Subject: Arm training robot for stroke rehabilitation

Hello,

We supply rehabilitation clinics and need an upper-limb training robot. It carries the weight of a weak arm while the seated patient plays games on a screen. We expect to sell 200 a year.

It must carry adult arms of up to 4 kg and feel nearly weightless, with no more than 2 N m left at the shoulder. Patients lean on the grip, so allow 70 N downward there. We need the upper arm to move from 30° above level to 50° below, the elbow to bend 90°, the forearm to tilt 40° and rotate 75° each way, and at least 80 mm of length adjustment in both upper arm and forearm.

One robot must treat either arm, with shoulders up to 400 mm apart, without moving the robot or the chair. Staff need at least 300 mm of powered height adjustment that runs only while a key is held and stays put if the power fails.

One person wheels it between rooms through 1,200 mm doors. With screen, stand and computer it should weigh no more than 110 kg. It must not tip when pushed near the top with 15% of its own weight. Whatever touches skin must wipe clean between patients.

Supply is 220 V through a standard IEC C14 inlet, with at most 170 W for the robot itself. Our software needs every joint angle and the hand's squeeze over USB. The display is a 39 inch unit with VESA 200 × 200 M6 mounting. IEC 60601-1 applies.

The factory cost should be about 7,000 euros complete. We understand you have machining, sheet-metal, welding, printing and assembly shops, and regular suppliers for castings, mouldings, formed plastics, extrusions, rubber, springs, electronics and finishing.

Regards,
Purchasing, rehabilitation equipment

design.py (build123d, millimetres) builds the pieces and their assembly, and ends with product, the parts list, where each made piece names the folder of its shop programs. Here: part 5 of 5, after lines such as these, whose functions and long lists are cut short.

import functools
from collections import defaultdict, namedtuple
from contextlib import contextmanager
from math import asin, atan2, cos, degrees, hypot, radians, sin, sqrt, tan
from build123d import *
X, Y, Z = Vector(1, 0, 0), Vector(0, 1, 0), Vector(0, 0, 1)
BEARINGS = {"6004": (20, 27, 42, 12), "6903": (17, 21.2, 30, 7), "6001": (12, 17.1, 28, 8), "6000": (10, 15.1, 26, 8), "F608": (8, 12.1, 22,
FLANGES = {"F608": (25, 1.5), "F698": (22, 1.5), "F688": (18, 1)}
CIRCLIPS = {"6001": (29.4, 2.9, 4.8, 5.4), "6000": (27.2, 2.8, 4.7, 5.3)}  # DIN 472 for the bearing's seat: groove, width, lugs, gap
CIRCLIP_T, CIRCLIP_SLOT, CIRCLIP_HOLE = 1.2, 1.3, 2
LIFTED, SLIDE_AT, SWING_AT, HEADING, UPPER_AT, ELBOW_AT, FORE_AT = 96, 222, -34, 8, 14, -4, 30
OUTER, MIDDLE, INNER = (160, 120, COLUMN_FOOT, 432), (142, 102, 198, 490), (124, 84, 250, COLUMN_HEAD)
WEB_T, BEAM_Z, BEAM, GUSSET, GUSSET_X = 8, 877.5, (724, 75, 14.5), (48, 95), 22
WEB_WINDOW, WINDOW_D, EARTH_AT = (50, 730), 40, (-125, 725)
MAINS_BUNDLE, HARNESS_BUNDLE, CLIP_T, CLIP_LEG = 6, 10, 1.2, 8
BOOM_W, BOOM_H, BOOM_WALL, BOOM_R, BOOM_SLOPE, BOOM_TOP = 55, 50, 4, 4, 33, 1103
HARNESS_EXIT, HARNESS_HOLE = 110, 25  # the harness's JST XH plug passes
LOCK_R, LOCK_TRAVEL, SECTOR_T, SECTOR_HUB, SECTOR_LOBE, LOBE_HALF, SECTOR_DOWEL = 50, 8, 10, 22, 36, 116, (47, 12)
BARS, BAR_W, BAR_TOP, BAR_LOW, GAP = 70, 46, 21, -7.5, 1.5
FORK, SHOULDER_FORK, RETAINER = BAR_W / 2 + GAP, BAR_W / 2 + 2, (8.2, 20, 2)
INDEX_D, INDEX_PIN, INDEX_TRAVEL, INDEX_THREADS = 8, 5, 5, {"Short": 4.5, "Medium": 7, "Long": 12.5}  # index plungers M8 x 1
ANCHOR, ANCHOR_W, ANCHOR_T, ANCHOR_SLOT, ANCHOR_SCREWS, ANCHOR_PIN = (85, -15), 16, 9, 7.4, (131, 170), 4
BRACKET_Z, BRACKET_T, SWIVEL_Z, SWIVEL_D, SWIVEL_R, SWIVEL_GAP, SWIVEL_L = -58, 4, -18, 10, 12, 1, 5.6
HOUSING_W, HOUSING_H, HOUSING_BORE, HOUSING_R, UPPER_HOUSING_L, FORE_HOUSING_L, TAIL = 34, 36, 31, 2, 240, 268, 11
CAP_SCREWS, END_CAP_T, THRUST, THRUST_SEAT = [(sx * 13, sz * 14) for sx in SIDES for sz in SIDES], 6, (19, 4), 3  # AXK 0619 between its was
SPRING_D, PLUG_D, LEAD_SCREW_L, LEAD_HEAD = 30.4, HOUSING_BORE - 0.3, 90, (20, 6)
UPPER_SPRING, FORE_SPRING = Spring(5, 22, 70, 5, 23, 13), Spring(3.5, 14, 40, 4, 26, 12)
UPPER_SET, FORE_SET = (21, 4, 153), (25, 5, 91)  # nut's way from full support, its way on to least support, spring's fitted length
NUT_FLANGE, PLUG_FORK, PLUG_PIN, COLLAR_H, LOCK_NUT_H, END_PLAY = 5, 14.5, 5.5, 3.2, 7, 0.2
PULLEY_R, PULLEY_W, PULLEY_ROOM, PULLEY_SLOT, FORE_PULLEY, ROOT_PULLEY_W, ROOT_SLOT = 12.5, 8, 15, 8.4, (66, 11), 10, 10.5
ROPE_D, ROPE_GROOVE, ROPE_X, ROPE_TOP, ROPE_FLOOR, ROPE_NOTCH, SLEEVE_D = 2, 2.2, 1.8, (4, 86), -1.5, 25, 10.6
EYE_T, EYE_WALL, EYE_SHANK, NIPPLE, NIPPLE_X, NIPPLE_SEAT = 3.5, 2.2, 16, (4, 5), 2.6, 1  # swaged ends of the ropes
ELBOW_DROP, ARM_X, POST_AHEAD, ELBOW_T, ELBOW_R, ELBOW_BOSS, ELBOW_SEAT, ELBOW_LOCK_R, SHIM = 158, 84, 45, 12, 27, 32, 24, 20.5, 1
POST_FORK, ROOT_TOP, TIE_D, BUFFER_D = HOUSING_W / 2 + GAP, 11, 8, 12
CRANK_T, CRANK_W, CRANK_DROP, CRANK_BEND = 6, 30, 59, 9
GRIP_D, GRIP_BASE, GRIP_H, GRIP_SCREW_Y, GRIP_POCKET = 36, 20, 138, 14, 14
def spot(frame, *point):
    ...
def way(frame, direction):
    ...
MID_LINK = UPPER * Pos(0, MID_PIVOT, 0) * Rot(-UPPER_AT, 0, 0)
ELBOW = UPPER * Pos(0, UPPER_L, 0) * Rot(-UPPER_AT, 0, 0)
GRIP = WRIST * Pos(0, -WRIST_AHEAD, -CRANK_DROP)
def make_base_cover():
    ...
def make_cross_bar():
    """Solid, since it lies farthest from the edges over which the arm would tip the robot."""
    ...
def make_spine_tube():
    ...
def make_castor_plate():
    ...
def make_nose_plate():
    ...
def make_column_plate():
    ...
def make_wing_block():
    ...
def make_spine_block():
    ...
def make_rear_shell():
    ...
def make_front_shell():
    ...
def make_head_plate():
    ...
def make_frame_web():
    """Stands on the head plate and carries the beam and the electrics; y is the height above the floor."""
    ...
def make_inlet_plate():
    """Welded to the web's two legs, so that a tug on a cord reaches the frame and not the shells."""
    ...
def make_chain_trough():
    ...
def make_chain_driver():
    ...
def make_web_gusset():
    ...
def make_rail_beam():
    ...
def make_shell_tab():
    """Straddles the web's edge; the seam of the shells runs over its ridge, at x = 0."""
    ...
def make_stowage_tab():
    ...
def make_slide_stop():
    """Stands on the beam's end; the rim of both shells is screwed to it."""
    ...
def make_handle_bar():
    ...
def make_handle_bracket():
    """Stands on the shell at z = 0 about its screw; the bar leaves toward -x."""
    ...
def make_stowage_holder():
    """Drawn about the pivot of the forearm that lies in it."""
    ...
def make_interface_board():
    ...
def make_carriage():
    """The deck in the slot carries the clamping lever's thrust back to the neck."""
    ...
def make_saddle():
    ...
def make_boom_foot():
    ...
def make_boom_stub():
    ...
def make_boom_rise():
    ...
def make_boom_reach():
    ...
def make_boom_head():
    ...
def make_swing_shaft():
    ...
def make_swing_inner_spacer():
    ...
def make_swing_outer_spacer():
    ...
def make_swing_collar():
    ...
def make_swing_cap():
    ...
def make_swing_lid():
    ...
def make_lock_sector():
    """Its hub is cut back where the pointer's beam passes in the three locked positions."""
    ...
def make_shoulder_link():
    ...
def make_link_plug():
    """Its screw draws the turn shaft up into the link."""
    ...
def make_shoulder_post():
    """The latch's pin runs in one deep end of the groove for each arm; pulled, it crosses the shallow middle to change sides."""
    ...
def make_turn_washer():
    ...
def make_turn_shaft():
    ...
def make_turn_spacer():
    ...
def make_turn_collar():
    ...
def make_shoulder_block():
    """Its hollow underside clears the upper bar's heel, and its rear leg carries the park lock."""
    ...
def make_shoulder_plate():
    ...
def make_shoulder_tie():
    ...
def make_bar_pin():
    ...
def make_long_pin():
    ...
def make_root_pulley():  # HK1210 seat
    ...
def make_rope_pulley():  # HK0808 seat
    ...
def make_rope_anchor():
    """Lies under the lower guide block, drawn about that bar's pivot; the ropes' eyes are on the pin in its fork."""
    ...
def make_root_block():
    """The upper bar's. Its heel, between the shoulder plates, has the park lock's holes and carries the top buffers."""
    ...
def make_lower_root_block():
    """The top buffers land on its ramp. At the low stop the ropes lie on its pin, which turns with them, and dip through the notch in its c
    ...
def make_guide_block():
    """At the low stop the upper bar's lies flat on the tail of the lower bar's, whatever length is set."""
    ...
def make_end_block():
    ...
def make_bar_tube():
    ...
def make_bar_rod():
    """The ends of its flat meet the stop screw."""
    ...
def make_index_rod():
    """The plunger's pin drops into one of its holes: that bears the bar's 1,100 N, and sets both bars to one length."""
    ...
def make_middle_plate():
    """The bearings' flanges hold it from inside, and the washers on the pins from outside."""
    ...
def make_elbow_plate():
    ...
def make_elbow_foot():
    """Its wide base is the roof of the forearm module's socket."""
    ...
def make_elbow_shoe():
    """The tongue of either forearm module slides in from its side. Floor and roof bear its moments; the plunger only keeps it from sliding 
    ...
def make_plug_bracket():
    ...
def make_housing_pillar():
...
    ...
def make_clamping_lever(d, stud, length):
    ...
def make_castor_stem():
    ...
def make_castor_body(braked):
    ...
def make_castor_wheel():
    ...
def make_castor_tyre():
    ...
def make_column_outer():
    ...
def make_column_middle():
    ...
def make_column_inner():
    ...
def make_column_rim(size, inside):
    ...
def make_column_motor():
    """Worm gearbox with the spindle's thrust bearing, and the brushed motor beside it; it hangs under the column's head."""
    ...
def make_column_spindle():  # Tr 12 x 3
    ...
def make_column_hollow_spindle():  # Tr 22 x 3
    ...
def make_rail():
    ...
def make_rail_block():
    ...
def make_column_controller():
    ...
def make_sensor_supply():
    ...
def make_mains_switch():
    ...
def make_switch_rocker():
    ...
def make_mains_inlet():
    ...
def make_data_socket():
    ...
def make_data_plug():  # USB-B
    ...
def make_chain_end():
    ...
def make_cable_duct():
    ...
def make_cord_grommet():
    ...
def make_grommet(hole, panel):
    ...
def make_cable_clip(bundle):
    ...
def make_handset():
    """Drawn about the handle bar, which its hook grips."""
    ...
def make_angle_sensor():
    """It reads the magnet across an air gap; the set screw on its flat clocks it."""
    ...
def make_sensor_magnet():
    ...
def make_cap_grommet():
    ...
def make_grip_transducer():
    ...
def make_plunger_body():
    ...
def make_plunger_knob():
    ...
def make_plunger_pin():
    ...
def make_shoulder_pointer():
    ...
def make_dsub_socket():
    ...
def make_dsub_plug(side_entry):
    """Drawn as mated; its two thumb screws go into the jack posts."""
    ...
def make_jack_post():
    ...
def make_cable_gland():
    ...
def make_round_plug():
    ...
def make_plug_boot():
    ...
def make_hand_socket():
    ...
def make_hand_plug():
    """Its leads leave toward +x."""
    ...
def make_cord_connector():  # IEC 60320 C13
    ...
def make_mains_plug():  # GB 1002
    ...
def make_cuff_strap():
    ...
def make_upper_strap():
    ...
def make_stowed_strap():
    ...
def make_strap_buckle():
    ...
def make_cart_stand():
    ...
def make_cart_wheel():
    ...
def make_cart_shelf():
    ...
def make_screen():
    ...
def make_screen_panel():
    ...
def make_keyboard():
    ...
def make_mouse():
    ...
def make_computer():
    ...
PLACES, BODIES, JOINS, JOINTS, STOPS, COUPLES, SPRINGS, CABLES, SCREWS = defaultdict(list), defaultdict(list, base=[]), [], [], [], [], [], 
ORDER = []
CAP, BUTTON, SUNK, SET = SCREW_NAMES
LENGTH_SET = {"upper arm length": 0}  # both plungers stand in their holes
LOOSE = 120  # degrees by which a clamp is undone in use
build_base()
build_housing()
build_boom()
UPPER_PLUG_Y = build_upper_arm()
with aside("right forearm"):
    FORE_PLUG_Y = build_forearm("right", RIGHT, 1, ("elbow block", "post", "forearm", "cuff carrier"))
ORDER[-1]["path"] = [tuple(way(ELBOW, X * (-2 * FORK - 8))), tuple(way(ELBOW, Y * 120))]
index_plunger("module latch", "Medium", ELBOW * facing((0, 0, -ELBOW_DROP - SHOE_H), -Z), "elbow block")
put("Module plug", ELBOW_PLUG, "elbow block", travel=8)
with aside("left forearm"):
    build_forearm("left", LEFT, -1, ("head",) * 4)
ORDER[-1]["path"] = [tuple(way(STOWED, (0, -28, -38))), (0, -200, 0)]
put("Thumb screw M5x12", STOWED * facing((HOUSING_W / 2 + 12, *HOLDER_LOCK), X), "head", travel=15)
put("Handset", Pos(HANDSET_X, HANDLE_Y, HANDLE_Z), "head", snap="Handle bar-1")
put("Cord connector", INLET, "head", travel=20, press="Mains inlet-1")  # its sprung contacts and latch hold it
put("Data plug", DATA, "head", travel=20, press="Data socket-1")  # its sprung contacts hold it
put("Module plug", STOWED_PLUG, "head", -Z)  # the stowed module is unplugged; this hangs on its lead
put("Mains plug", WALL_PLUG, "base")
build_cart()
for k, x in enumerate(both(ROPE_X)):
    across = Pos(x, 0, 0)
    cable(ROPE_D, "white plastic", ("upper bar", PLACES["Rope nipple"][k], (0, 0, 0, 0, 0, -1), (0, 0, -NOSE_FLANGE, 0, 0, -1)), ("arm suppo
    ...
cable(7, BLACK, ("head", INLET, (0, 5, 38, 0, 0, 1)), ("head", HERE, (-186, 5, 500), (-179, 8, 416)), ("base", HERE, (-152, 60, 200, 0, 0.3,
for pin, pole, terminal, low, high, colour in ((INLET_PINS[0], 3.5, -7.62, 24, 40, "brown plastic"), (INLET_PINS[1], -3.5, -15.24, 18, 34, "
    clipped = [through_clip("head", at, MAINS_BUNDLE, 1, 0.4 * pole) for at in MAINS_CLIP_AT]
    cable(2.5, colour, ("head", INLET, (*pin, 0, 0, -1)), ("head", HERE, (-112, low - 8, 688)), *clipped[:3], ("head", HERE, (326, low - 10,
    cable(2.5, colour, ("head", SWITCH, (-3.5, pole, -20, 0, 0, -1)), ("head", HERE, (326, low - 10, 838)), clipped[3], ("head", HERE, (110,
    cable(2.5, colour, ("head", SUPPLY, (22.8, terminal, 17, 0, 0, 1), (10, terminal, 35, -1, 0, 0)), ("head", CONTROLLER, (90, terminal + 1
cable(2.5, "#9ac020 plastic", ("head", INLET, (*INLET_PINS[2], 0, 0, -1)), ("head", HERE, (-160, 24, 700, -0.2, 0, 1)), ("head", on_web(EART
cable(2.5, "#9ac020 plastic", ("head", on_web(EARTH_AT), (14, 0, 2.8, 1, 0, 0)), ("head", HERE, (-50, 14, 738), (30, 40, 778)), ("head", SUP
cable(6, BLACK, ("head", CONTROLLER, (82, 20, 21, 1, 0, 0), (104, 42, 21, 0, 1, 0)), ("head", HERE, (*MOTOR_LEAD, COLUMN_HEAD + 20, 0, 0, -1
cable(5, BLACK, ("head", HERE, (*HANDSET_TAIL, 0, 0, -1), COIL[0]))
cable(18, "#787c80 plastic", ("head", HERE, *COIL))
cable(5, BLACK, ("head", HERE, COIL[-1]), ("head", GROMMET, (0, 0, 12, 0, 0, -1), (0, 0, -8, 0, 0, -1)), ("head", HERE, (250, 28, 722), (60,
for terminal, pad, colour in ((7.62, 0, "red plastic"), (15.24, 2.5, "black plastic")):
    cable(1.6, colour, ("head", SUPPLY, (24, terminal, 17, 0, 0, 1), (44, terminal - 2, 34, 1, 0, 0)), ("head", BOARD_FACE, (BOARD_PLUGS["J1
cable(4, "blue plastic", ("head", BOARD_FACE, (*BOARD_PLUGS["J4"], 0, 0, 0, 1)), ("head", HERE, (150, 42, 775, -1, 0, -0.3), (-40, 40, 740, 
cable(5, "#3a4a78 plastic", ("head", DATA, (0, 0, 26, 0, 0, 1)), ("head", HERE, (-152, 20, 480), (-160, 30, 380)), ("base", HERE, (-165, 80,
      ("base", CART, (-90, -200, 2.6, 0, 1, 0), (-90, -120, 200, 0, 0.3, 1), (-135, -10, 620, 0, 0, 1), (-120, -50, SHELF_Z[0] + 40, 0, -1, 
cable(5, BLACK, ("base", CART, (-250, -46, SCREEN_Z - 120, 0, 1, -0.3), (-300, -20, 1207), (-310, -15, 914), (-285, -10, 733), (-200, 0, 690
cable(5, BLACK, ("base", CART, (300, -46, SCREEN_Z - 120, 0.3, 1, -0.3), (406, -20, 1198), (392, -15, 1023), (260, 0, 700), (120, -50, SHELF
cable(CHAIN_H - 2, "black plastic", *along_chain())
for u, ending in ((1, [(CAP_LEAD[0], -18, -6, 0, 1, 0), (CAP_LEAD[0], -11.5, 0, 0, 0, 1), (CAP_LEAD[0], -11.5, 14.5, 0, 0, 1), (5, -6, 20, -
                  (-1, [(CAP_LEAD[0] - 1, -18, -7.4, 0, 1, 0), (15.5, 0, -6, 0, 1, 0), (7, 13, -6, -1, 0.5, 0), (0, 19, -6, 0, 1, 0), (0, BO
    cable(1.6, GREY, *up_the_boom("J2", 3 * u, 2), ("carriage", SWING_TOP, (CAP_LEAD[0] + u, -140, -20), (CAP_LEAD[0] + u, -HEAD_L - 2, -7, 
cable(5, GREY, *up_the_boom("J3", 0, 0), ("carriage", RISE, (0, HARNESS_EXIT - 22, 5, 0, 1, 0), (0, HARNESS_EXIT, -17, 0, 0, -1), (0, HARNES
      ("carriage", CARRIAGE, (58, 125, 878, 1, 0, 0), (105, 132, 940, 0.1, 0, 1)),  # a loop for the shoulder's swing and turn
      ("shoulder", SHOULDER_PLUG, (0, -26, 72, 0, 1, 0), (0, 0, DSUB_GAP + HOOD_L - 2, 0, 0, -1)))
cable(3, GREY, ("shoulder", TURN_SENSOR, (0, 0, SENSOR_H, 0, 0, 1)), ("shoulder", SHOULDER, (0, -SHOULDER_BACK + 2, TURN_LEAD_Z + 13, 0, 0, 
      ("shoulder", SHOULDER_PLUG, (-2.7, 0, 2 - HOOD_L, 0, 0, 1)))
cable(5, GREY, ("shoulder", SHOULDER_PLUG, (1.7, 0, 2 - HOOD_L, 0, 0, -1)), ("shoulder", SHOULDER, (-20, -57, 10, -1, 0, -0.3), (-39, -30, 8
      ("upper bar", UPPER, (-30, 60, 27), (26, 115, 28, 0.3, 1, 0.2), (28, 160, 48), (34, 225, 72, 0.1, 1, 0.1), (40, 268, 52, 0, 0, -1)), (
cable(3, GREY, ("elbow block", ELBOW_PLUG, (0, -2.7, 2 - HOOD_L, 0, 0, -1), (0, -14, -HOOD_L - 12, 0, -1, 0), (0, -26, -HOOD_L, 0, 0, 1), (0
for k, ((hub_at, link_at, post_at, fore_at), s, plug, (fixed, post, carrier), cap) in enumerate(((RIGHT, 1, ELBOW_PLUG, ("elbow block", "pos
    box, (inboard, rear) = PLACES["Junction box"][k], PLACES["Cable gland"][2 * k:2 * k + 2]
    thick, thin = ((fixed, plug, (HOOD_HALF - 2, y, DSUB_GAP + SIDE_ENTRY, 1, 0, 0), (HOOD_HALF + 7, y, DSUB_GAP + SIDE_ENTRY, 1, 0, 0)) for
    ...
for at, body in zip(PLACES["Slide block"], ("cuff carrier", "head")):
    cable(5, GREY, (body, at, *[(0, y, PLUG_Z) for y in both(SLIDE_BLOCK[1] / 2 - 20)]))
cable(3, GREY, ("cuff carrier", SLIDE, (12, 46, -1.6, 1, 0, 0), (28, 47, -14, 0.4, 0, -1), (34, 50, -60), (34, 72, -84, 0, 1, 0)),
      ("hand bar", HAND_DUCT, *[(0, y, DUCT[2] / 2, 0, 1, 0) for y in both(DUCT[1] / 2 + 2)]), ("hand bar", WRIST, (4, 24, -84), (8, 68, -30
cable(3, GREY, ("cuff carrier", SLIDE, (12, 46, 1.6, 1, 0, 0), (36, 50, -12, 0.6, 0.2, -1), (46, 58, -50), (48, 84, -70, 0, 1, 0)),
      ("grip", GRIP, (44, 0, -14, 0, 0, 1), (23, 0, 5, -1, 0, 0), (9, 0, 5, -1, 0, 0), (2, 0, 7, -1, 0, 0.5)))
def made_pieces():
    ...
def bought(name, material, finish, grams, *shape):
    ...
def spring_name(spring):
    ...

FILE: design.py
def hard_pin(d, length, finish="ground steel"):
    return bought(f"hardened dowel pin {d} m6 x {length}, steel, ISO 8734", "bearing steel", finish, round(0.0062 * d * d * length, 1))

def bought_pieces():
    castor, rail, plunger = "medical twin-wheel castor 75, M10 x 15, {}, 75 kg", "profile rail 15, 690 long, with two carriages, 11.4 kN", "index plunger M16x1.5, long pin 8, travel 8, with rest position"
    column = "medical lifting column 24 V 4 A, 2000 N, 12 mm/s, stroke 350, worm gear motor and telescopic lead screw, end switches"
    angle, switch, cart, screen = "bearingless magnetic angle sensor 22 mm, 12 bit, 5 V 15 mA, air gap 0.5 to 1.5, JST SH socket", "lit rocker switch, 2-pole, 6 A, 230 V, cut-out 19.2 x 13", "display cart with two glass shelves", "39 inch display, VESA 200"
    flanged, dsub, circular = "flanged ball bearing {}-2RS, 8 x {} x {}, extended inner ring", "D-sub DE-9 {} hood with cable clamp", "keyed circular connector pair, 4 poles, M10 panel thread"
    angled = "keyed snap-in connector pair, 4 poles, angled plug, M10 panel socket"
    latch = "index plunger M10x1 with pull ring, hardened pin 6, travel 4"
    return {
        **{name: {"bought": f"{standard} M{d}x{length}", "finish": "stainless steel"} for name, (standard, d, length) in SCREWS.items()},
        **{f"Bearing {kind} {part}": {"bought": f"BEARING {kind}"} for kind in BEARINGS if kind not in FLANGES for part in ("inner", "outer")},
        **{f"Bearing {kind} {part}": bought(flanged.format(kind, *BEARINGS[kind][2:]), "bearing steel", "steel", grams) for kind, rings in (("F608", (4, 9)), ("F698", (2.5, 5.5)), ("F688", (1.3, 3))) for part, grams in zip(("inner", "outer"), rings)},
        **{f"Circlip {BEARINGS[kind][2]}": bought(f"bore circlip DIN 472 {BEARINGS[kind][2]} x {CIRCLIP_T}, groove {CIRCLIPS[kind][0]} x {CIRCLIP_SLOT}", "spring steel", "blackened steel", grams) for kind, grams in (("6001", 1.8), ("6000", 1.6))},
        "Needle bearing HK0808": bought("drawn cup needle bearing HK0808, 8 x 12 x 8", "bearing steel", "steel", 2.7), "Needle bearing HK1210": bought("drawn cup needle bearing HK1210, 12 x 16 x 10", "bearing steel", "steel", 4.6),
        "Pulley race": bought("hardened inner ring IR 8 x 12 x 10.5", "bearing steel", "ground steel", 5), "Thrust bearing": bought("needle thrust bearing AXK 0619 with two washers AS 0619, 6 x 19 x 4", "bearing steel", "steel", 5),
        **{f"Dowel {size}": {"bought": f"ISO2338 {size}"} for size in ("6x16", "8x24")},
        "Dowel 4x12": hard_pin(4, 12), "Anchor pin": hard_pin(ANCHOR_PIN, ANCHOR_W), "Elbow stop pin": hard_pin(6, 24), "Sheave pin": hard_pin(8, 24), "Pulley pin": hard_pin(8, HOUSING_W - 2, "blackened steel"),
        "Link screw": {"bought": "ISO10642 M6x16", "finish": "blackened steel"}, "Block screw": {"bought": "ISO4026 M6x20", "finish": "blackened steel"}, "Collar nut": {"bought": "ISO4035 M6"},
        "Dome nut": {"bought": "DIN1587 M6", "finish": "chrome"}, "Lock nut": {"bought": "ISO7040 M6"}, "Bumper": {"bought": "FOOT 10x3"}, "Washer M6": {"bought": "ISO7089 M6"}, "Friction washer M5": {"bought": "NYLON M5"},
        "Swivel screw": bought("low-head shoulder screw 10 x 5.6, M8 x 6", "stainless steel", "stainless steel", 8, make_swivel_screw),
        "Spring washer": bought("spring lock washer M4, DIN 127 B, 4.1 x 7.6 x 0.9", "spring steel", "zinc steel", 0.2),
        "Swivel bush": bought("polymer flanged bush 10 x 12 x 5, flange 15 x 1, ISO 3547", "PA6", "grey plastic", 0.3), "Swivel washer": bought("polymer thrust washer 10 x 16 x 0.5", "PA6", "grey plastic", 0.1),
        "Tie buffer": bought("rubber sleeve 8 x 12 x 36, 90 Shore A", "rubber", "black rubber", 3), "Lead sleeve": bought("split rubber cable grommet 3 x 5 x 12", "rubber", "black rubber", 0.2),
        "Chain end": bought("end bracket of the drag chain 12 x 16, R15, 340 long", "PA6", "black plastic", 3), "Cable duct": bought("self-adhesive cable holder, 45 long", "PVC", "#55585a plastic", 4),
        "Mains clip": bought("nylon P-clip 6 mm, 8 wide, M3", "PA6", "black plastic", 0.5), "Harness clip": bought("nylon P-clip 10 mm, 8 wide, M3", "PA6", "black plastic", 0.7),
        "Crank washer": bought("thick washer DIN 7349, 5.3 x 15 x 2", "stainless steel", "stainless steel", 2.4), "Retaining washer": bought("washer 8.2 x 20 x 2", "stainless steel", "stainless steel", 4),
        "Shim 12": bought("precision shim 12 x 17 x 1", "steel", "steel", 1), "Shim 10": bought("precision shim 10 x 15 x 1", "steel", "steel", 0.8),
        "Earth tag": bought("ring terminal M4 for the earth wire", "copper", "tin", 1.2),
        "Shaft nut M20": bought("shaft nut DIN 981 KM4, M20x1, self-locking", "steel", "zinc steel", 19, make_shaft_nut, 20, 32, 6),
        "Board standoff": bought("brass board pillar, 10 long, tapped M3 through", "brass", "brass", 1.6, make_hexagon_nut, 3, 5.5, 10),
        "Shell standoff": bought("steel pillar, 50 long, 17 across flats, tapped M6 through", "steel", "zinc steel", 87, make_hexagon_nut, 6, 17, 50),
        "Thumb screw M5x12": bought("knurled thumb screw M5 x 12, low, head 20 x 4", "steel", "blackened steel", 12, make_thumb_screw, 5, 12, 20, 4),
        **{f"{size} index {part}": bought(f"index plunger M8x1, thread {n} long, hardened pin 5, travel 5, with rest position", "steel", finish, grams, *shape)
           for size, n in INDEX_THREADS.items() for part, finish, grams, shape in (("body", "zinc steel", round(2 + n / 4), (make_index_body, n)), ("pin", "black plastic", 6, ()))},
        "Lead screw": bought(f"knurled adjusting screw M6 x {LEAD_SCREW_L}, fully threaded and greased, head 20 x 6 with hexagon socket", "stainless steel", "stainless steel", 30, make_thumb_screw, 6, LEAD_SCREW_L, *LEAD_HEAD, 4),
        **{name: bought(spring_name(s), "spring steel", "blackened steel", grams, make_tension_spring, s, setting[2])
           for name, s, setting, grams in (("Upper spring", UPPER_SPRING, UPPER_SET, 335), ("Forearm spring", FORE_SPRING, FORE_SET, 128))},
        "Star knob": bought("star knob 32, M6x30 stud, DIN 6336", "steel", "black plastic", 18, make_star_knob, 6, 30, 32, 21),
        "Cuff lever": bought("adjustable clamping lever M5 x 16, lever 45 mm", "steel", "chrome", 33, make_clamping_lever, 5, 16, 45),
        "T-nut": bought("T-slot nut DIN 508, M5, slot 6", "steel", "blackened steel", 4, make_t_nut), "Lever washer": bought("thick washer DIN 7349, 5.3 x 15 x 2", "stainless steel", "stainless steel", 2.4),
        "Latch body": bought(latch, "stainless steel", "stainless steel", 9, make_latch_body), "Latch pin": bought(latch, "stainless steel", "chrome", 10),
        "Top buffer": bought("polyurethane stop buffer 15 x 25, 80 Shore A, 150 N/mm, 12 mm stroke, stud M4 x 8", "polyurethane", "#c8a040 rubber", 7, make_top_buffer),
        "Tail pad": bought("screw-on rubber foot 11 x 8 with steel insert, for M3", "rubber", "#d5d9d6 rubber", 0.9),
        **{name: bought(f"swaged eye terminal for 1.5 mm wire rope, pin {pin}", "stainless steel", "stainless steel", grams) for name, pin, grams in (("Anchor eye", ANCHOR_PIN, 2.3), ("Tie eye", TIE_D, 3), ("Sleeve eye", SLEEVE_D, 3.5))},
        "Rope nipple": bought("swaged end stop 4 x 5 for 1.5 mm wire rope", "stainless steel", "stainless steel", 0.5),
        "Slide lever": bought("adjustable clamping lever M6 x 50 with brass thrust tip, lever 63 mm", "steel", "black paint", 85, make_clamping_lever, 6, 50, 63),
        "Rotation lever": bought("adjustable clamping lever M5 x 16, lever 30 mm", "steel", "chrome", 28, make_clamping_lever, 5, 16, 30),
        **{f"{kind} {part}": bought(castor.format(brake), *made_of) for kind, brake in (("Castor", "brake with long pedal"), ("Nose castor", "free running"))
           for part, *made_of in (("stem", "steel", "zinc steel", 45, make_castor_stem), ("body", "PA6", "#ddd8c0 plastic", 110), ("wheel", "PA6", "#d6cc94 plastic", 35), ("tyre", "polyurethane", "#55585a plastic", 25))},
        "Column outer": bought(column, "aluminium", "#cfcfc4 paint", 3300, make_column_outer), "Column middle": bought(column, "aluminium", "#cfcfc4 paint", 2400), "Column inner": bought(column, "aluminium", "#cfcfc4 paint", 2500, make_column_inner),
        "Column outer rim": bought(column, "ABS", "#d5d9d6 plastic", 40), "Column middle rim": bought(column, "ABS", "#d5d9d6 plastic", 35),
        "Column motor": bought(column, "steel", "zinc steel", 1100), "Column spindle": bought(column, "steel", "steel", 280), "Column hollow spindle": bought(column, "steel", "steel", 500),
        "Rail": bought(rail, "bearing steel", "ground steel", 1000), "Rail block": bought(rail, "bearing steel", "ground steel", 180, make_rail_block),
        "Column controller": bought("medical column control box 230 V to 24 V 6 A 150 W, hold-to-run relays, thermal cut-out", "PC-ABS V0", "grey plastic", 1100, make_column_controller),
        "Sensor supply": bought("enclosed medical power supply 5 V 15 W, 3 A", "aluminium", "aluminium", 130, make_sensor_supply),
        "Mains switch": bought(switch, "PA6", "black plastic", 5), "Switch rocker": bought(switch, "PC", "#18b868 plastic", 2),
        "Mains inlet": bought("IEC appliance inlet C14, 10 A, with fuse T2A 5 x 20 in each pole, screwed, 4.8 mm tabs", "PA6", "black plastic", 18),
        "Data socket": bought("USB-B panel socket with 4 kV medical isolator, two M3 inserts and a lead to a JST XH plug", "PVC", "black plastic", 22, make_data_socket),
        "Data plug": bought("USB-B plug of the computer's lead", "PVC", "#3a4a78 plastic", 7),
        "Cord grommet": bought("cord grommet with strain relief, 5 mm cord", "PVC", "black plastic", 3),
        "Web grommet": bought("rubber grommet for a 40 mm hole, 8 mm panel", "rubber", "black rubber", 5),
        "Boom grommet": bought("split rubber grommet for a 25 mm hole, 4 mm panel", "rubber", "black rubber", 2), "Cap grommet": bought("split rubber grommet for an 8 mm hole, 4 mm panel", "rubber", "black rubber", 0.3),
        "Handset": bought("column handset with two hold-to-run keys and hook, 24 V", "ABS", "black plastic", 150),
        "Angle sensor": bought(angle, "aluminium", "black plastic", 14), "Sensor magnet": bought("diametric sensor magnet in a non-magnetic holder, stem 6", "aluminium", "aluminium", 1),
        "Grip transducer": bought("pressure transducer 100 kPa, 5 V 10 mA, M5 port with seal", "stainless steel", "stainless steel", 8, make_grip_transducer),
        "Shoulder pointer": bought("alignment laser module, class 1, 5 V 20 mA, JST SH socket", "ABS", "black plastic", 8),
        "Plunger body": bought(plunger, "steel", "black plastic", 50, make_plunger_body), "Plunger knob": bought(plunger, "PA6", "black plastic", 7), "Plunger pin": bought(plunger, "steel", "chrome", 38),
        "D-sub socket": bought(dsub.format("socket with M3 flange nuts, straight"), "ABS", "#85878a plastic", 16, make_dsub_socket), "Jack post": bought("D-sub jack post M3, 5 across flats", "brass", "nickel", 0.9, make_jack_post),
        "D-sub plug": bought(dsub.format("plug with thumb screws, straight"), "ABS", "#85878a plastic", 16, make_dsub_plug, False), "Module plug": bought(dsub.format("plug with thumb screws, side-entry"), "ABS", "#85878a plastic", 16, make_dsub_plug, True),
        "Round plug": bought(circular, "brass", "nickel", 14, make_round_plug), "Plug boot": bought(circular, "PVC", "#85878a plastic", 3),
        "Hand socket": bought(angled, "brass", "nickel", 9, make_hand_socket), "Hand plug": bought(angled, "PVC", "#85878a plastic", 3),
        "Cable gland": bought("cable gland M8 with spiral bend protection, for 3.5 to 5 mm cable", "PA6", "#85878a plastic", 2.5, make_cable_gland),
        "Cord connector": bought("locking IEC C13 connector of the mains cord, 10 A", "PVC", "black plastic", 18), "Mains plug": bought("earthed mains plug 10 A 250 V", "PVC", "black plastic", 35),
        "Cuff strap": bought("hook-and-loop cuff strap 50 mm, closed", "webbing", "#1c1c1c fabric", 20), "Stowed strap": bought("hook-and-loop cuff strap 50 mm, long", "webbing", "#1c1c1c fabric", 24),
        "Upper strap": bought("hook-and-loop cuff strap 50 mm, for the upper arm", "webbing", "#1c1c1c fabric", 23),
        "Strap buckle": bought("rectangular wire loop for 50 mm webbing", "steel", "chrome", 8),
        "Cart stand": bought(cart, "aluminium", "aluminium", 13000), "Cart wheel": bought(cart, "PA6", "#8d9296 plastic", 110), "Cart shelf": bought(cart, "glass", "#3a4640 glass", 2600),
        "Screen": bought(screen, "ABS", "black plastic", 5000, make_screen), "Screen panel": bought(screen, "PC", "#e6f0f6 plastic", 1200),
        "Computer": bought("desktop computer, small case", "steel", "black paint", 5500), "Keyboard": bought("wireless keyboard", "ABS", "black plastic", 500), "Mouse": bought("wireless mouse", "ABS", "black plastic", 90),
    }


def raised(angle):
    return {"shoulder elevation": angle, "cuff tilt": UPPER_AT + angle, **LENGTH_SET}


if __name__ == "__main__":
    assembly = Compound(children=[
        *[at * make_cross_bar() for at in PLACES["Cross bar"]],  # Cross bar
        *[at * make_spine_tube() for at in PLACES["Spine tube"]],  # Spine tube
        *[at * make_castor_plate() for at in PLACES["Castor plate"]],  # Castor plate
        *[at * make_nose_plate() for at in PLACES["Nose plate"]],  # Nose plate
        *[at * make_column_plate() for at in PLACES["Column plate"]],  # Column plate
        *[at * make_castor_stem() for at in PLACES["Castor stem"]],  # Castor stem
        *[at * make_castor_body(True) for at in PLACES["Castor body"]],  # Castor body
        *[at * make_castor_wheel() for at in PLACES["Castor wheel"]],  # Castor wheel
        *[at * make_castor_tyre() for at in PLACES["Castor tyre"]],  # Castor tyre
        *[at * make_castor_stem() for at in PLACES["Nose castor stem"]],  # Nose castor stem
        *[at * make_castor_body(False) for at in PLACES["Nose castor body"]],  # Nose castor body
        *[at * make_castor_wheel() for at in PLACES["Nose castor wheel"]],  # Nose castor wheel
        *[at * make_castor_tyre() for at in PLACES["Nose castor tyre"]],  # Nose castor tyre
        *[at * make_column_outer() for at in PLACES["Column outer"]],  # Column outer
        *[at * make_column_rim(OUTER, MIDDLE) for at in PLACES["Column outer rim"]],  # Column outer rim
        *[at * make_column_middle() for at in PLACES["Column middle"]],  # Column middle
        *[at * make_column_rim(MIDDLE, INNER) for at in PLACES["Column middle rim"]],  # Column middle rim
        *[at * make_column_inner() for at in PLACES["Column inner"]],  # Column inner
        *[at * make_column_motor() for at in PLACES["Column motor"]],  # Column motor
        *[at * make_column_spindle() for at in PLACES["Column spindle"]],  # Column spindle
        *[at * make_column_hollow_spindle() for at in PLACES["Column hollow spindle"]],  # Column hollow spindle
        *[at * make_screw(CAP, 8, 22) for at in PLACES["Cap screw M8x22"]],  # Cap screw M8x22
        *[at * make_base_cover() for at in PLACES["Base cover"]],  # Base cover
        *[at * make_wing_block() for at in PLACES["Wing block"]],  # Wing block
        *[at * make_spine_block() for at in PLACES["Spine block"]],  # Spine block
        *[at * make_screw(BUTTON, 5, 40) for at in PLACES["Button screw M5x40"]],  # Button screw M5x40
        *[at * make_head_plate() for at in PLACES["Head plate"]],  # Head plate
        *[at * make_frame_web() for at in PLACES["Frame web"]],  # Frame web
        *[at * make_web_gusset() for at in PLACES["Web gusset"]],  # Web gusset
        *[at * make_rail_beam() for at in PLACES["Rail beam"]],  # Rail beam
        *[at * make_inlet_plate() for at in PLACES["Inlet plate"]],  # Inlet plate
        *[at * make_stowage_tab() for at in PLACES["Stowage tab"]],  # Stowage tab
        *[at * make_shell_tab() for at in PLACES["Shell tab"]],  # Shell tab
        *[at * make_rail() for at in PLACES["Rail"]],  # Rail
        *[at * make_rail_block() for at in PLACES["Rail block"]],  # Rail block
        *[at * make_screw(CAP, 4, 20) for at in PLACES["Cap screw M4x20"]],  # Cap screw M4x20
        *[at * make_carriage() for at in PLACES["Carriage"]],  # Carriage
        *[at * make_screw(SUNK, 4, 10) for at in PLACES["Sunk screw M4x10"]],  # Sunk screw M4x10
        *[at * make_screw(CAP, 4, 14) for at in PLACES["Cap screw M4x14"]],  # Cap screw M4x14
        *[at * make_slide_stop() for at in PLACES["Slide stop"]],  # Slide stop
        *[at * make_screw(CAP, 4, 30) for at in PLACES["Cap screw M4x30"]],  # Cap screw M4x30
        *[at * make_bumper() for at in PLACES["Bumper"]],  # Bumper
        *[at * make_clamping_lever(6, 50, 63) for at in PLACES["Slide lever"]],  # Slide lever
        *[at * make_column_controller() for at in PLACES["Column controller"]],  # Column controller
        *[at * make_screw(BUTTON, 4, 16) for at in PLACES["Button screw M4x16"]],  # Button screw M4x16
        *[at * make_sensor_supply() for at in PLACES["Sensor supply"]],  # Sensor supply
        *[at * make_screw(BUTTON, 3, 12) for at in PLACES["Button screw M3x12"]],  # Button screw M3x12
        *[at * make_hexagon_nut(3, 5.5, 10) for at in PLACES["Board standoff"]],  # Board standoff
        *[at * make_interface_board() for at in PLACES["Interface board"]],  # Interface board
        *[at * make_screw(BUTTON, 3, 6) for at in PLACES["Button screw M3x6"]],  # Button screw M3x6
        *[at * make_earth_tag() for at in PLACES["Earth tag"]],  # Earth tag
        *[at * make_washer(4.1, 7.6, 0.9) for at in PLACES["Spring washer"]],  # Spring washer
        *[at * make_screw(BUTTON, 4, 10) for at in PLACES["Button screw M4x10"]],  # Button screw M4x10
        *[at * make_grommet(WINDOW_D, WEB_T) for at in PLACES["Web grommet"]],  # Web grommet
        *[at * make_cable_clip(MAINS_BUNDLE) for at in PLACES["Mains clip"]],  # Mains clip
        *[at * make_screw(BUTTON, 3, 8) for at in PLACES["Button screw M3x8"]],  # Button screw M3x8
        *[at * make_cable_clip(HARNESS_BUNDLE) for at in PLACES["Harness clip"]],  # Harness clip
        *[at * make_hexagon_nut(6, 17, 50) for at in PLACES["Shell standoff"]],  # Shell standoff
        *[at * make_screw(CAP, 6, 20) for at in PLACES["Cap screw M6x20"]],  # Cap screw M6x20
        *[at * make_chain_trough() for at in PLACES["Chain trough"]],  # Chain trough
        *[at * make_chain_end() for at in PLACES["Chain end"]],  # Chain end
        *[at * make_screw(SUNK, 3, 8) for at in PLACES["Sunk screw M3x8"]],  # Sunk screw M3x8
        *[at * make_chain_driver() for at in PLACES["Chain driver"]],  # Chain driver
        *[at * make_mains_inlet() for at in PLACES["Mains inlet"]],  # Mains inlet
        *[at * make_data_socket() for at in PLACES["Data socket"]],  # Data socket
        *[at * make_rear_shell() for at in PLACES["Rear shell"]],  # Rear shell
        *[at * make_screw(BUTTON, 4, 12) for at in PLACES["Button screw M4x12"]],  # Button screw M4x12
        *[at * make_mains_switch() for at in PLACES["Mains switch"]],  # Mains switch
        *[at * make_switch_rocker() for at in PLACES["Switch rocker"]],  # Switch rocker
        *[at * make_cord_grommet() for at in PLACES["Cord grommet"]],  # Cord grommet
        *[at * make_front_shell() for at in PLACES["Front shell"]],  # Front shell
        *[at * make_washer(6.4, 12, 1.6) for at in PLACES["Washer M6"]],  # Washer M6
        *[at * make_screw(BUTTON, 6, 12) for at in PLACES["Button screw M6x12"]],  # Button screw M6x12
        *[at * make_handle_bar() for at in PLACES["Handle bar"]],  # Handle bar
        *[at * make_handle_bracket() for at in PLACES["Handle bracket"]],  # Handle bracket
        *[at * make_screw(CAP, 6, 65) for at in PLACES["Cap screw M6x65"]],  # Cap screw M6x65
        *[at * make_stowage_holder() for at in PLACES["Stowage holder"]],  # Stowage holder
        *[at * make_screw(CAP, 5, 35) for at in PLACES["Cap screw M5x35"]],  # Cap screw M5x35
        *[at * make_saddle() for at in PLACES["Saddle"]],  # Saddle
        *[at * make_screw(SUNK, 6, 22) for at in PLACES["Sunk screw M6x22"]],  # Sunk screw M6x22
        *[at * make_screw(SUNK, 6, 20) for at in PLACES["Sunk screw M6x20"]],  # Sunk screw M6x20
        *[at * make_boom_foot() for at in PLACES["Boom foot"]],  # Boom foot
        *[at * make_boom_stub() for at in PLACES["Boom stub"]],  # Boom stub
        *[at * make_boom_rise() for at in PLACES["Boom rise"]],  # Boom rise
        *[at * make_boom_reach() for at in PLACES["Boom reach"]],  # Boom reach
        *[at * make_boom_head() for at in PLACES["Boom head"]],  # Boom head
        *[at * make_dome_nut() for at in PLACES["Dome nut"]],  # Dome nut
        *[at * make_grommet(HARNESS_HOLE, BOOM_WALL) for at in PLACES["Boom grommet"]],  # Boom grommet
        *[at * make_inner_ring("6004") for at in PLACES["Bearing 6004 inner"]],  # Bearing 6004 inner
        *[at * make_outer_ring("6004") for at in PLACES["Bearing 6004 outer"]],  # Bearing 6004 outer
        *[at * make_swing_outer_spacer() for at in PLACES["Swing outer spacer"]],  # Swing outer spacer
        *[at * make_swing_inner_spacer() for at in PLACES["Swing inner spacer"]],  # Swing inner spacer
        *[at * make_swing_shaft() for at in PLACES["Swing shaft"]],  # Swing shaft
        *[at * make_swing_cap() for at in PLACES["Swing cap"]],  # Swing cap
        *[at * make_screw(SET, 4, 6) for at in PLACES["Set screw M4x6"]],  # Set screw M4x6
        *[at * make_angle_sensor() for at in PLACES["Angle sensor"]],  # Angle sensor
        *[at * make_sensor_magnet() for at in PLACES["Sensor magnet"]],  # Sensor magnet
        *[at * make_screw(SET, 3, 12) for at in PLACES["Set screw M3x12"]],  # Set screw M3x12
        *[at * make_swing_lid() for at in PLACES["Swing lid"]],  # Swing lid
        *[at * make_shoulder_pointer() for at in PLACES["Shoulder pointer"]],  # Shoulder pointer
        *[at * make_screw(CAP, 2.5, 8) for at in PLACES["Cap screw M2.5x8"]],  # Cap screw M2.5x8
        *[at * make_plunger_body() for at in PLACES["Plunger body"]],  # Plunger body
        *[at * make_plunger_knob() for at in PLACES["Plunger knob"]],  # Plunger knob
        *[at * make_plunger_pin() for at in PLACES["Plunger pin"]],  # Plunger pin
        *[at * make_dowel(8, 24) for at in PLACES["Dowel 8x24"]],  # Dowel 8x24
        *[at * make_shoulder_link() for at in PLACES["Shoulder link"]],  # Shoulder link
        *[at * make_dowel(6, 16) for at in PLACES["Dowel 6x16"]],  # Dowel 6x16
        *[at * make_lock_sector() for at in PLACES["Lock sector"]],  # Lock sector
        *[at * make_latch_body() for at in PLACES["Latch body"]],  # Latch body
        *[at * make_latch_pin() for at in PLACES["Latch pin"]],  # Latch pin
        *[at * make_swing_collar() for at in PLACES["Swing collar"]],  # Swing collar
        *[at * make_shaft_nut(20, 32, 6) for at in PLACES["Shaft nut M20"]],  # Shaft nut M20
        *[at * make_shoulder_post() for at in PLACES["Shoulder post"]],  # Shoulder post
        *[at * make_inner_ring("6903") for at in PLACES["Bearing 6903 inner"]],  # Bearing 6903 inner
        *[at * make_outer_ring("6903") for at in PLACES["Bearing 6903 outer"]],  # Bearing 6903 outer
        *[at * make_turn_spacer() for at in PLACES["Turn spacer"]],  # Turn spacer
        *[at * make_turn_shaft() for at in PLACES["Turn shaft"]],  # Turn shaft
        *[at * make_turn_collar() for at in PLACES["Turn collar"]],  # Turn collar
        *[at * make_turn_washer() for at in PLACES["Turn washer"]],  # Turn washer
        *[at * make_link_plug() for at in PLACES["Link plug"]],  # Link plug
        *[at * make_screw(SUNK, 6, 16) for at in PLACES["Link screw"]],  # Link screw
        *[at * make_screw(SET, 5, 16) for at in PLACES["Set screw M5x16"]],  # Set screw M5x16
        *[at * make_shoulder_block() for at in PLACES["Shoulder block"]],  # Shoulder block
        *[at * make_shoulder_plate() for at in PLACES["Shoulder plate"]],  # Shoulder plate
        *[at * make_inner_ring("F608") for at in PLACES["Bearing F608 inner"]],  # Bearing F608 inner
        *[at * make_outer_ring("F608") for at in PLACES["Bearing F608 outer"]],  # Bearing F608 outer
        *[at * make_shoulder_tie() for at in PLACES["Shoulder tie"]],  # Shoulder tie
        *[at * make_root_block() for at in PLACES["Root block"]],  # Root block
        *[at * make_top_buffer() for at in PLACES["Top buffer"]],  # Top buffer
        *[at * make_bar_tube() for at in PLACES["Bar tube"]],  # Bar tube
        *[at * make_guide_block() for at in PLACES["Guide block"]],  # Guide block
        *[at * make_end_block() for at in PLACES["End block"]],  # End block
        *[at * make_index_rod() for at in PLACES["Index rod"]],  # Index rod
        *[at * make_bar_rod() for at in PLACES["Bar rod"]],  # Bar rod
        *[at * make_screw(SET, 5, 6) for at in PLACES["Set screw M5x6"]],  # Set screw M5x6
        *[at * make_index_body(INDEX_THREADS["Short"]) for at in PLACES["Short index body"]],  # Short index body
        *[at * make_index_pin(INDEX_THREADS["Short"]) for at in PLACES["Short index pin"]],  # Short index pin
        *[at * make_root_pulley() for at in PLACES["Root pulley"]],  # Root pulley
        *[at * make_needle_bearing(12, ROOT_PULLEY_W) for at in PLACES["Needle bearing HK1210"]],  # Needle bearing HK1210
        *[at * make_washer(8, 12, ROOT_SLOT) for at in PLACES["Pulley race"]],  # Pulley race
        *[at * make_housing_pillar() for at in PLACES["Housing pillar"]],  # Housing pillar
        *[at * make_upper_spring_housing() for at in PLACES["Upper spring housing"]],  # Upper spring housing
        *[at * make_screw(BUTTON, 3, 10) for at in PLACES["Button screw M3x10"]],  # Button screw M3x10
        *[at * make_housing_cap() for at in PLACES["Housing cap"]],  # Housing cap
        *[at * make_washer(6.2, *THRUST) for at in PLACES["Thrust bearing"]],  # Thrust bearing
        *[at * make_thumb_screw(6, LEAD_SCREW_L, *LEAD_HEAD, 4) for at in PLACES["Lead screw"]],  # Lead screw
        *[at * make_hexagon_nut(6, 10, COLLAR_H) for at in PLACES["Collar nut"]],  # Collar nut
        *[at * make_upper_adjusting_nut() for at in PLACES["Upper adjusting nut"]],  # Upper adjusting nut
        *[at * make_lock_nut() for at in PLACES["Lock nut"]],  # Lock nut
        *[at * make_tension_spring(UPPER_SPRING, UPPER_SET[2]) for at in PLACES["Upper spring"]],  # Upper spring
        *[at * make_upper_rope_plug() for at in PLACES["Upper rope plug"]],  # Upper rope plug
        *[at * make_rope_pulley() for at in PLACES["Rope pulley"]],  # Rope pulley
        *[at * make_needle_bearing(8, PULLEY_W) for at in PLACES["Needle bearing HK0808"]],  # Needle bearing HK0808
        *[at * make_dowel(8, 24) for at in PLACES["Sheave pin"]],  # Sheave pin
        *[at * make_screw(CAP, 3, 5) for at in PLACES["Cap screw M3x5"]],  # Cap screw M3x5
        *[at * make_tail_pad() for at in PLACES["Tail pad"]],  # Tail pad
        *[at * make_screw(BUTTON, 3, 16) for at in PLACES["Button screw M3x16"]],  # Button screw M3x16
        *[at * make_dowel(*NIPPLE) for at in PLACES["Rope nipple"]],  # Rope nipple
        *[at * make_housing_nose() for at in PLACES["Housing nose"]],  # Housing nose
        *[at * make_long_pin() for at in PLACES["Long pin"]],  # Long pin
        *[at * make_screw(BUTTON, 5, 10) for at in PLACES["Button screw M5x10"]],  # Button screw M5x10
        *[at * make_index_body(INDEX_THREADS["Long"]) for at in PLACES["Long index body"]],  # Long index body
        *[at * make_index_pin(INDEX_THREADS["Long"]) for at in PLACES["Long index pin"]],  # Long index pin
        *[at * make_lower_root_block() for at in PLACES["Lower root block"]],  # Lower root block
        *[at * make_rope_anchor() for at in PLACES["Rope anchor"]],  # Rope anchor
        *[at * make_rope_eye(ANCHOR_PIN) for at in PLACES["Anchor eye"]],  # Anchor eye
        *[at * make_dowel(ANCHOR_PIN, ANCHOR_W) for at in PLACES["Anchor pin"]],  # Anchor pin
        *[at * make_screw(SUNK, 4, 12) for at in PLACES["Sunk screw M4x12"]],  # Sunk screw M4x12
        *[at * make_screw(SUNK, 4, 16) for at in PLACES["Sunk screw M4x16"]],  # Sunk screw M4x16
        *[at * make_dowel(4, 12) for at in PLACES["Dowel 4x12"]],  # Dowel 4x12
        *[at * make_middle_plate() for at in PLACES["Middle plate"]],  # Middle plate
        *[at * make_inner_ring("F688") for at in PLACES["Bearing F688 inner"]],  # Bearing F688 inner
        *[at * make_outer_ring("F688") for at in PLACES["Bearing F688 outer"]],  # Bearing F688 outer
        *[at * make_inner_ring("F698") for at in PLACES["Bearing F698 inner"]],  # Bearing F698 inner
        *[at * make_outer_ring("F698") for at in PLACES["Bearing F698 outer"]],  # Bearing F698 outer
        *[at * make_elbow_plate() for at in PLACES["Elbow plate"]],  # Elbow plate
        *[at * make_washer(*RETAINER) for at in PLACES["Retaining washer"]],  # Retaining washer
        *[at * make_bar_pin() for at in PLACES["Bar pin"]],  # Bar pin
        *[at * make_elbow_foot() for at in PLACES["Elbow foot"]],  # Elbow foot
        *[at * make_elbow_shoe() for at in PLACES["Elbow shoe"]],  # Elbow shoe
        *[at * make_screw(BUTTON, 5, 16) for at in PLACES["Button screw M5x16"]],  # Button screw M5x16
        *[at * make_sensor_cap() for at in PLACES["Sensor cap"]],  # Sensor cap

        *[at * make_cap_grommet() for at in PLACES["Cap grommet"]],  # Cap grommet
        *[at * make_screw(SET, 3, 5) for at in PLACES["Set screw M3x5"]],  # Set screw M3x5
        *[at * make_screw(CAP, 2.5, 25) for at in PLACES["Cap screw M2.5x25"]],  # Cap screw M2.5x25
        *[at * make_cuff_bracket() for at in PLACES["Cuff bracket"]],  # Cuff bracket
        *[at * make_swivel_bush() for at in PLACES["Swivel bush"]],  # Swivel bush
        *[at * make_washer(SWIVEL_D + 0.2, 16, 0.5) for at in PLACES["Swivel washer"]],  # Swivel washer
        *[at * make_swivel_screw() for at in PLACES["Swivel screw"]],  # Swivel screw
        *[at * make_upper_cuff_shell() for at in PLACES["Upper cuff shell"]],  # Upper cuff shell
        *[at * make_upper_strap() for at in PLACES["Upper strap"]],  # Upper strap
        *[at * make_upper_cuff_pad() for at in PLACES["Upper cuff pad"]],  # Upper cuff pad
        *[at * make_cuff_shell() for at in PLACES["Cuff shell"]],  # Cuff shell
        *[at * make_cuff_strap() for at in PLACES["Cuff strap"]],  # Cuff strap
        *[at * make_strap_buckle() for at in PLACES["Strap buckle"]],  # Strap buckle
        *[at * make_screw(BUTTON, 4, 8) for at in PLACES["Button screw M4x8"]],  # Button screw M4x8
        *[at * make_cuff_pad() for at in PLACES["Cuff pad"]],  # Cuff pad
        *[at * make_screw(SET, 5, 8) for at in PLACES["Set screw M5x8"]],  # Set screw M5x8
        *[at * make_index_body(INDEX_THREADS["Medium"]) for at in PLACES["Medium index body"]],  # Medium index body
        *[at * make_index_pin(INDEX_THREADS["Medium"]) for at in PLACES["Medium index pin"]],  # Medium index pin
        *[at * make_plug_bracket() for at in PLACES["Plug bracket"]],  # Plug bracket
        *[at * make_dsub_socket() for at in PLACES["D-sub socket"]],  # D-sub socket
        *[at * make_dsub_plug(False) for at in PLACES["D-sub plug"]],  # D-sub plug
        *[at * make_jack_post() for at in PLACES["Jack post"]],  # Jack post
        *[at * make_elbow_housing() for at in PLACES["Elbow housing"]],  # Elbow housing
        *[at * make_inner_ring("6001") for at in PLACES["Bearing 6001 inner"]],  # Bearing 6001 inner
        *[at * make_outer_ring("6001") for at in PLACES["Bearing 6001 outer"]],  # Bearing 6001 outer
        *[at * make_circlip("6001") for at in PLACES["Circlip 28"]],  # Circlip 28
        *[at * make_elbow_spacer() for at in PLACES["Elbow spacer"]],  # Elbow spacer
        *[at * make_elbow_shaft() for at in PLACES["Elbow shaft"]],  # Elbow shaft
        *[at * make_washer(12.1, 17, SHIM) for at in PLACES["Shim 12"]],  # Shim 12
        *[at * make_dowel(6, 24) for at in PLACES["Elbow stop pin"]],  # Elbow stop pin
        *[at * make_elbow_link() for at in PLACES["Elbow link"]],  # Elbow link
        *[at * make_elbow_disc() for at in PLACES["Elbow disc"]],  # Elbow disc
        *[at * make_screw(SUNK, 6, 16) for at in PLACES["Sunk screw M6x16"]],  # Sunk screw M6x16
        *[at * make_post_foot() for at in PLACES["Post foot"]],  # Post foot
        *[at * make_screw(CAP, 5, 22) for at in PLACES["Cap screw M5x22"]],  # Cap screw M5x22
        *[at * make_post_plate() for at in PLACES["Post plate"]],  # Post plate
        *[at * make_post_tie() for at in PLACES["Post tie"]],  # Post tie
        *[at * make_washer(TIE_D, BUFFER_D, 2 * POST_FORK - 1) for at in PLACES["Tie buffer"]],  # Tie buffer
        *[at * make_rope_eye(TIE_D) for at in PLACES["Tie eye"]],  # Tie eye
        *[at * make_junction_box() for at in PLACES["Junction box"]],  # Junction box
        *[at * make_cable_gland() for at in PLACES["Cable gland"]],  # Cable gland
        *[at * make_screw(BUTTON, 3, 35) for at in PLACES["Button screw M3x35"]],  # Button screw M3x35
        *[at * make_forearm_housing() for at in PLACES["Forearm housing"]],  # Forearm housing
        *[at * make_forearm_sleeve() for at in PLACES["Forearm sleeve"]],  # Forearm sleeve
        *[at * make_rope_eye(SLEEVE_D) for at in PLACES["Sleeve eye"]],  # Sleeve eye
        *[at * make_forearm_adjusting_nut() for at in PLACES["Forearm adjusting nut"]],  # Forearm adjusting nut
        *[at * make_tension_spring(FORE_SPRING, FORE_SET[2]) for at in PLACES["Forearm spring"]],  # Forearm spring
        *[at * make_forearm_rope_plug() for at in PLACES["Forearm rope plug"]],  # Forearm rope plug
        *[at * make_dowel(8, HOUSING_W - 2) for at in PLACES["Pulley pin"]],  # Pulley pin
        *[at * make_cuff_arm() for at in PLACES["Cuff arm"]],  # Cuff arm
        *[at * make_forearm_track() for at in PLACES["Forearm track"]],  # Forearm track
        *[at * make_t_nut() for at in PLACES["T-nut"]],  # T-nut
        *[at * make_screw(CAP, 3, 12) for at in PLACES["Cap screw M3x12"]],  # Cap screw M3x12
        *[at * make_washer(5.3, 15, 2) for at in PLACES["Lever washer"]],  # Lever washer
        *[at * make_clamping_lever(5, 16, 45) for at in PLACES["Cuff lever"]],  # Cuff lever
        *[at * make_slide_block() for at in PLACES["Slide block"]],  # Slide block
        *[at * make_round_plug() for at in PLACES["Round plug"]],  # Round plug
        *[at * make_plug_boot() for at in PLACES["Plug boot"]],  # Plug boot
        *[at * make_hand_socket() for at in PLACES["Hand socket"]],  # Hand socket
        *[at * make_hand_plug() for at in PLACES["Hand plug"]],  # Hand plug
        *[at * make_screw(SET, 6, 20) for at in PLACES["Block screw"]],  # Block screw
        *[at * make_slide_lid() for at in PLACES["Slide lid"]],  # Slide lid
        *[at * make_screw(BUTTON, 4, 40) for at in PLACES["Button screw M4x40"]],  # Button screw M4x40
        *[at * make_forearm_pin() for at in PLACES["Forearm pin"]],  # Forearm pin
        *[at * make_wrist_post() for at in PLACES["Wrist post"]],  # Wrist post
        *[at * make_inner_ring("6000") for at in PLACES["Bearing 6000 inner"]],  # Bearing 6000 inner
        *[at * make_outer_ring("6000") for at in PLACES["Bearing 6000 outer"]],  # Bearing 6000 outer
        *[at * make_circlip("6000") for at in PLACES["Circlip 26"]],  # Circlip 26
        *[at * make_wrist_shaft() for at in PLACES["Wrist shaft"]],  # Wrist shaft
        *[at * make_washer(10.1, 15, SHIM) for at in PLACES["Shim 10"]],  # Shim 10
        *[at * make_washer(5.3, 10, 1) for at in PLACES["Friction washer M5"]],  # Friction washer M5
        *[at * make_grip_crank() for at in PLACES["Grip crank"]],  # Grip crank
        *[at * make_washer(5.3, 15, 2) for at in PLACES["Crank washer"]],  # Crank washer
        *[at * make_clamping_lever(5, 16, 30) for at in PLACES["Rotation lever"]],  # Rotation lever
        *[at * make_grip_core() for at in PLACES["Grip core"]],  # Grip core
        *[at * make_grip_transducer() for at in PLACES["Grip transducer"]],  # Grip transducer
        *[at * make_washer(3, 5.05, 12) for at in PLACES["Lead sleeve"]],  # Lead sleeve
        *[at * make_grip_sleeve() for at in PLACES["Grip sleeve"]],  # Grip sleeve
        *[at * make_hand_bar() for at in PLACES["Hand bar"]],  # Hand bar
        *[at * make_screw(SUNK, 4, 20) for at in PLACES["Sunk screw M4x20"]],  # Sunk screw M4x20
        *[at * make_cable_duct() for at in PLACES["Cable duct"]],  # Cable duct
        *[at * make_star_knob(6, 30, 32, 21) for at in PLACES["Star knob"]],  # Star knob
        *[at * make_dsub_plug(True) for at in PLACES["Module plug"]],  # Module plug
        *[at * make_stowed_strap() for at in PLACES["Stowed strap"]],  # Stowed strap
        *[at * make_thumb_screw(5, 12, 20, 4) for at in PLACES["Thumb screw M5x12"]],  # Thumb screw M5x12
        *[at * make_handset() for at in PLACES["Handset"]],  # Handset
        *[at * make_cord_connector() for at in PLACES["Cord connector"]],  # Cord connector
        *[at * make_data_plug() for at in PLACES["Data plug"]],  # Data plug
        *[at * make_mains_plug() for at in PLACES["Mains plug"]],  # Mains plug
        *[at * make_cart_stand() for at in PLACES["Cart stand"]],  # Cart stand
        *[at * make_cart_wheel() for at in PLACES["Cart wheel"]],  # Cart wheel
        *[at * make_cart_shelf() for at in PLACES["Cart shelf"]],  # Cart shelf
        *[at * make_screen() for at in PLACES["Screen"]],  # Screen
        *[at * make_screen_panel() for at in PLACES["Screen panel"]],  # Screen panel
        *[at * make_computer() for at in PLACES["Computer"]],  # Computer
        *[at * make_keyboard() for at in PLACES["Keyboard"]],  # Keyboard
        *[at * make_mouse() for at in PLACES["Mouse"]],  # Mouse
    ])

    product = {
        "name": "Upper-limb rehabilitation training robot",
        "yearly": 200,
        "pieces": made_pieces() | bought_pieces(),
        "bodies": BODIES,
        "joins": JOINS,
        "joints": JOINTS,
        "stops": STOPS,
        "loops": [{"between": pair, "at": tuple(spot(frame, 0, 0, -BARS)), "axis": tuple(way(frame, X))} for pair, frame in ((["middle link", "lower bar"], MID_LINK), (["outer link", "lower bar"], MID_LINK), (["elbow block", "lower rods"], ELBOW))],
        "couples": COUPLES,
        "springs": SPRINGS,
        # Rails: 220 V 1 A from the inlet, fused T2A in both poles, through the two-pole switch to both supplies; 24 V 6 A from the control box; 5 V 3 A from the sensor supply.
        # Earth: from the inlet to a screw of its own in the frame's web, and on to the sensor supply; the control box is double insulated.
        # Column motor (4 A) and its end switches: the control box's relays, by the motor lead. Handset: the control box, by the coiled cord; the lift runs only while a key is held, and the mains switch cuts it.
        # Swing sensor and pointer: interface board J2, by the boom's lead. Turn, elevation, elbow, forearm and rotation sensors and grip transducer (0.1 A in all): J3, by the harness and the D-sub pairs.
        # Computer: by a USB lead, the isolating data socket and J4 to the board's USB serial bridge; the computer and the board each feed one side of the isolator with 5 V 10 mA.
        "cables": CABLES,
        "drives": [{"joint": "lift", "by": ["Column outer-1", "Column inner-1"], "rated": 2000, "peak": 2500, "speed": 12, "brake": True}],
        "tools": [{"on": "Grip core-1", "at": tuple(spot(GRIP, 0, 0, CRANK_DROP)), "payload_kg": 4}],  # the limb lies in the two cuffs
        "carries": [{"on": ["Upper cuff shell-1", "Cuff shell-1"], "newtons": 40}],
        "order": ORDER,
        "show": [
            {"move": {"swing lock": LOCK_TRAVEL, "park lock": INDEX_TRAVEL, "elbow lock": INDEX_TRAVEL, "rotation lock": LOOSE, "slide clamp": LOOSE}, "seconds": 0.4},
            {"move": {"lift": 110, "side slide": -70, **raised(-30), "forearm elevation": -30}, "seconds": 1.3},
            {"move": {"slide clamp": 0}, "seconds": 0.2},
            {"move": {"shoulder swing": 28, "shoulder turn": 4, "elbow": 70, "forearm rotation": -70, **raised(-10)}, "seconds": 1.4},
            {"move": {"shoulder swing": -25, "shoulder turn": -15, "elbow": 20, "forearm rotation": 70, **raised(-55), "forearm elevation": -45}, "seconds": 1.5},
            {"move": {"shoulder swing": 0, "shoulder turn": 0, "elbow": 5, "forearm rotation": 0, **raised(12), "forearm elevation": 0}, "seconds": 1.4},
        ],
        "spec": {"grams": 97000, "volts": 220, "watts": 170, "loads": [{"on": "Grip core-1", "newtons": 70, "way": [0, 0, -1]}],
                 "flows": [{"of": "air", "bar": 1, "in": tuple(spot(GRIP, GRIP_STEM / 2 + 1.2, 0, GRIP_BASE + GRIP_LAND + 4)), "out": tuple(spot(GRIP, 0, 0, GRIP_POCKET + 8)), "bore": 1.5}]},  # the grip's air is shut in, and only presses on the transducer
    }
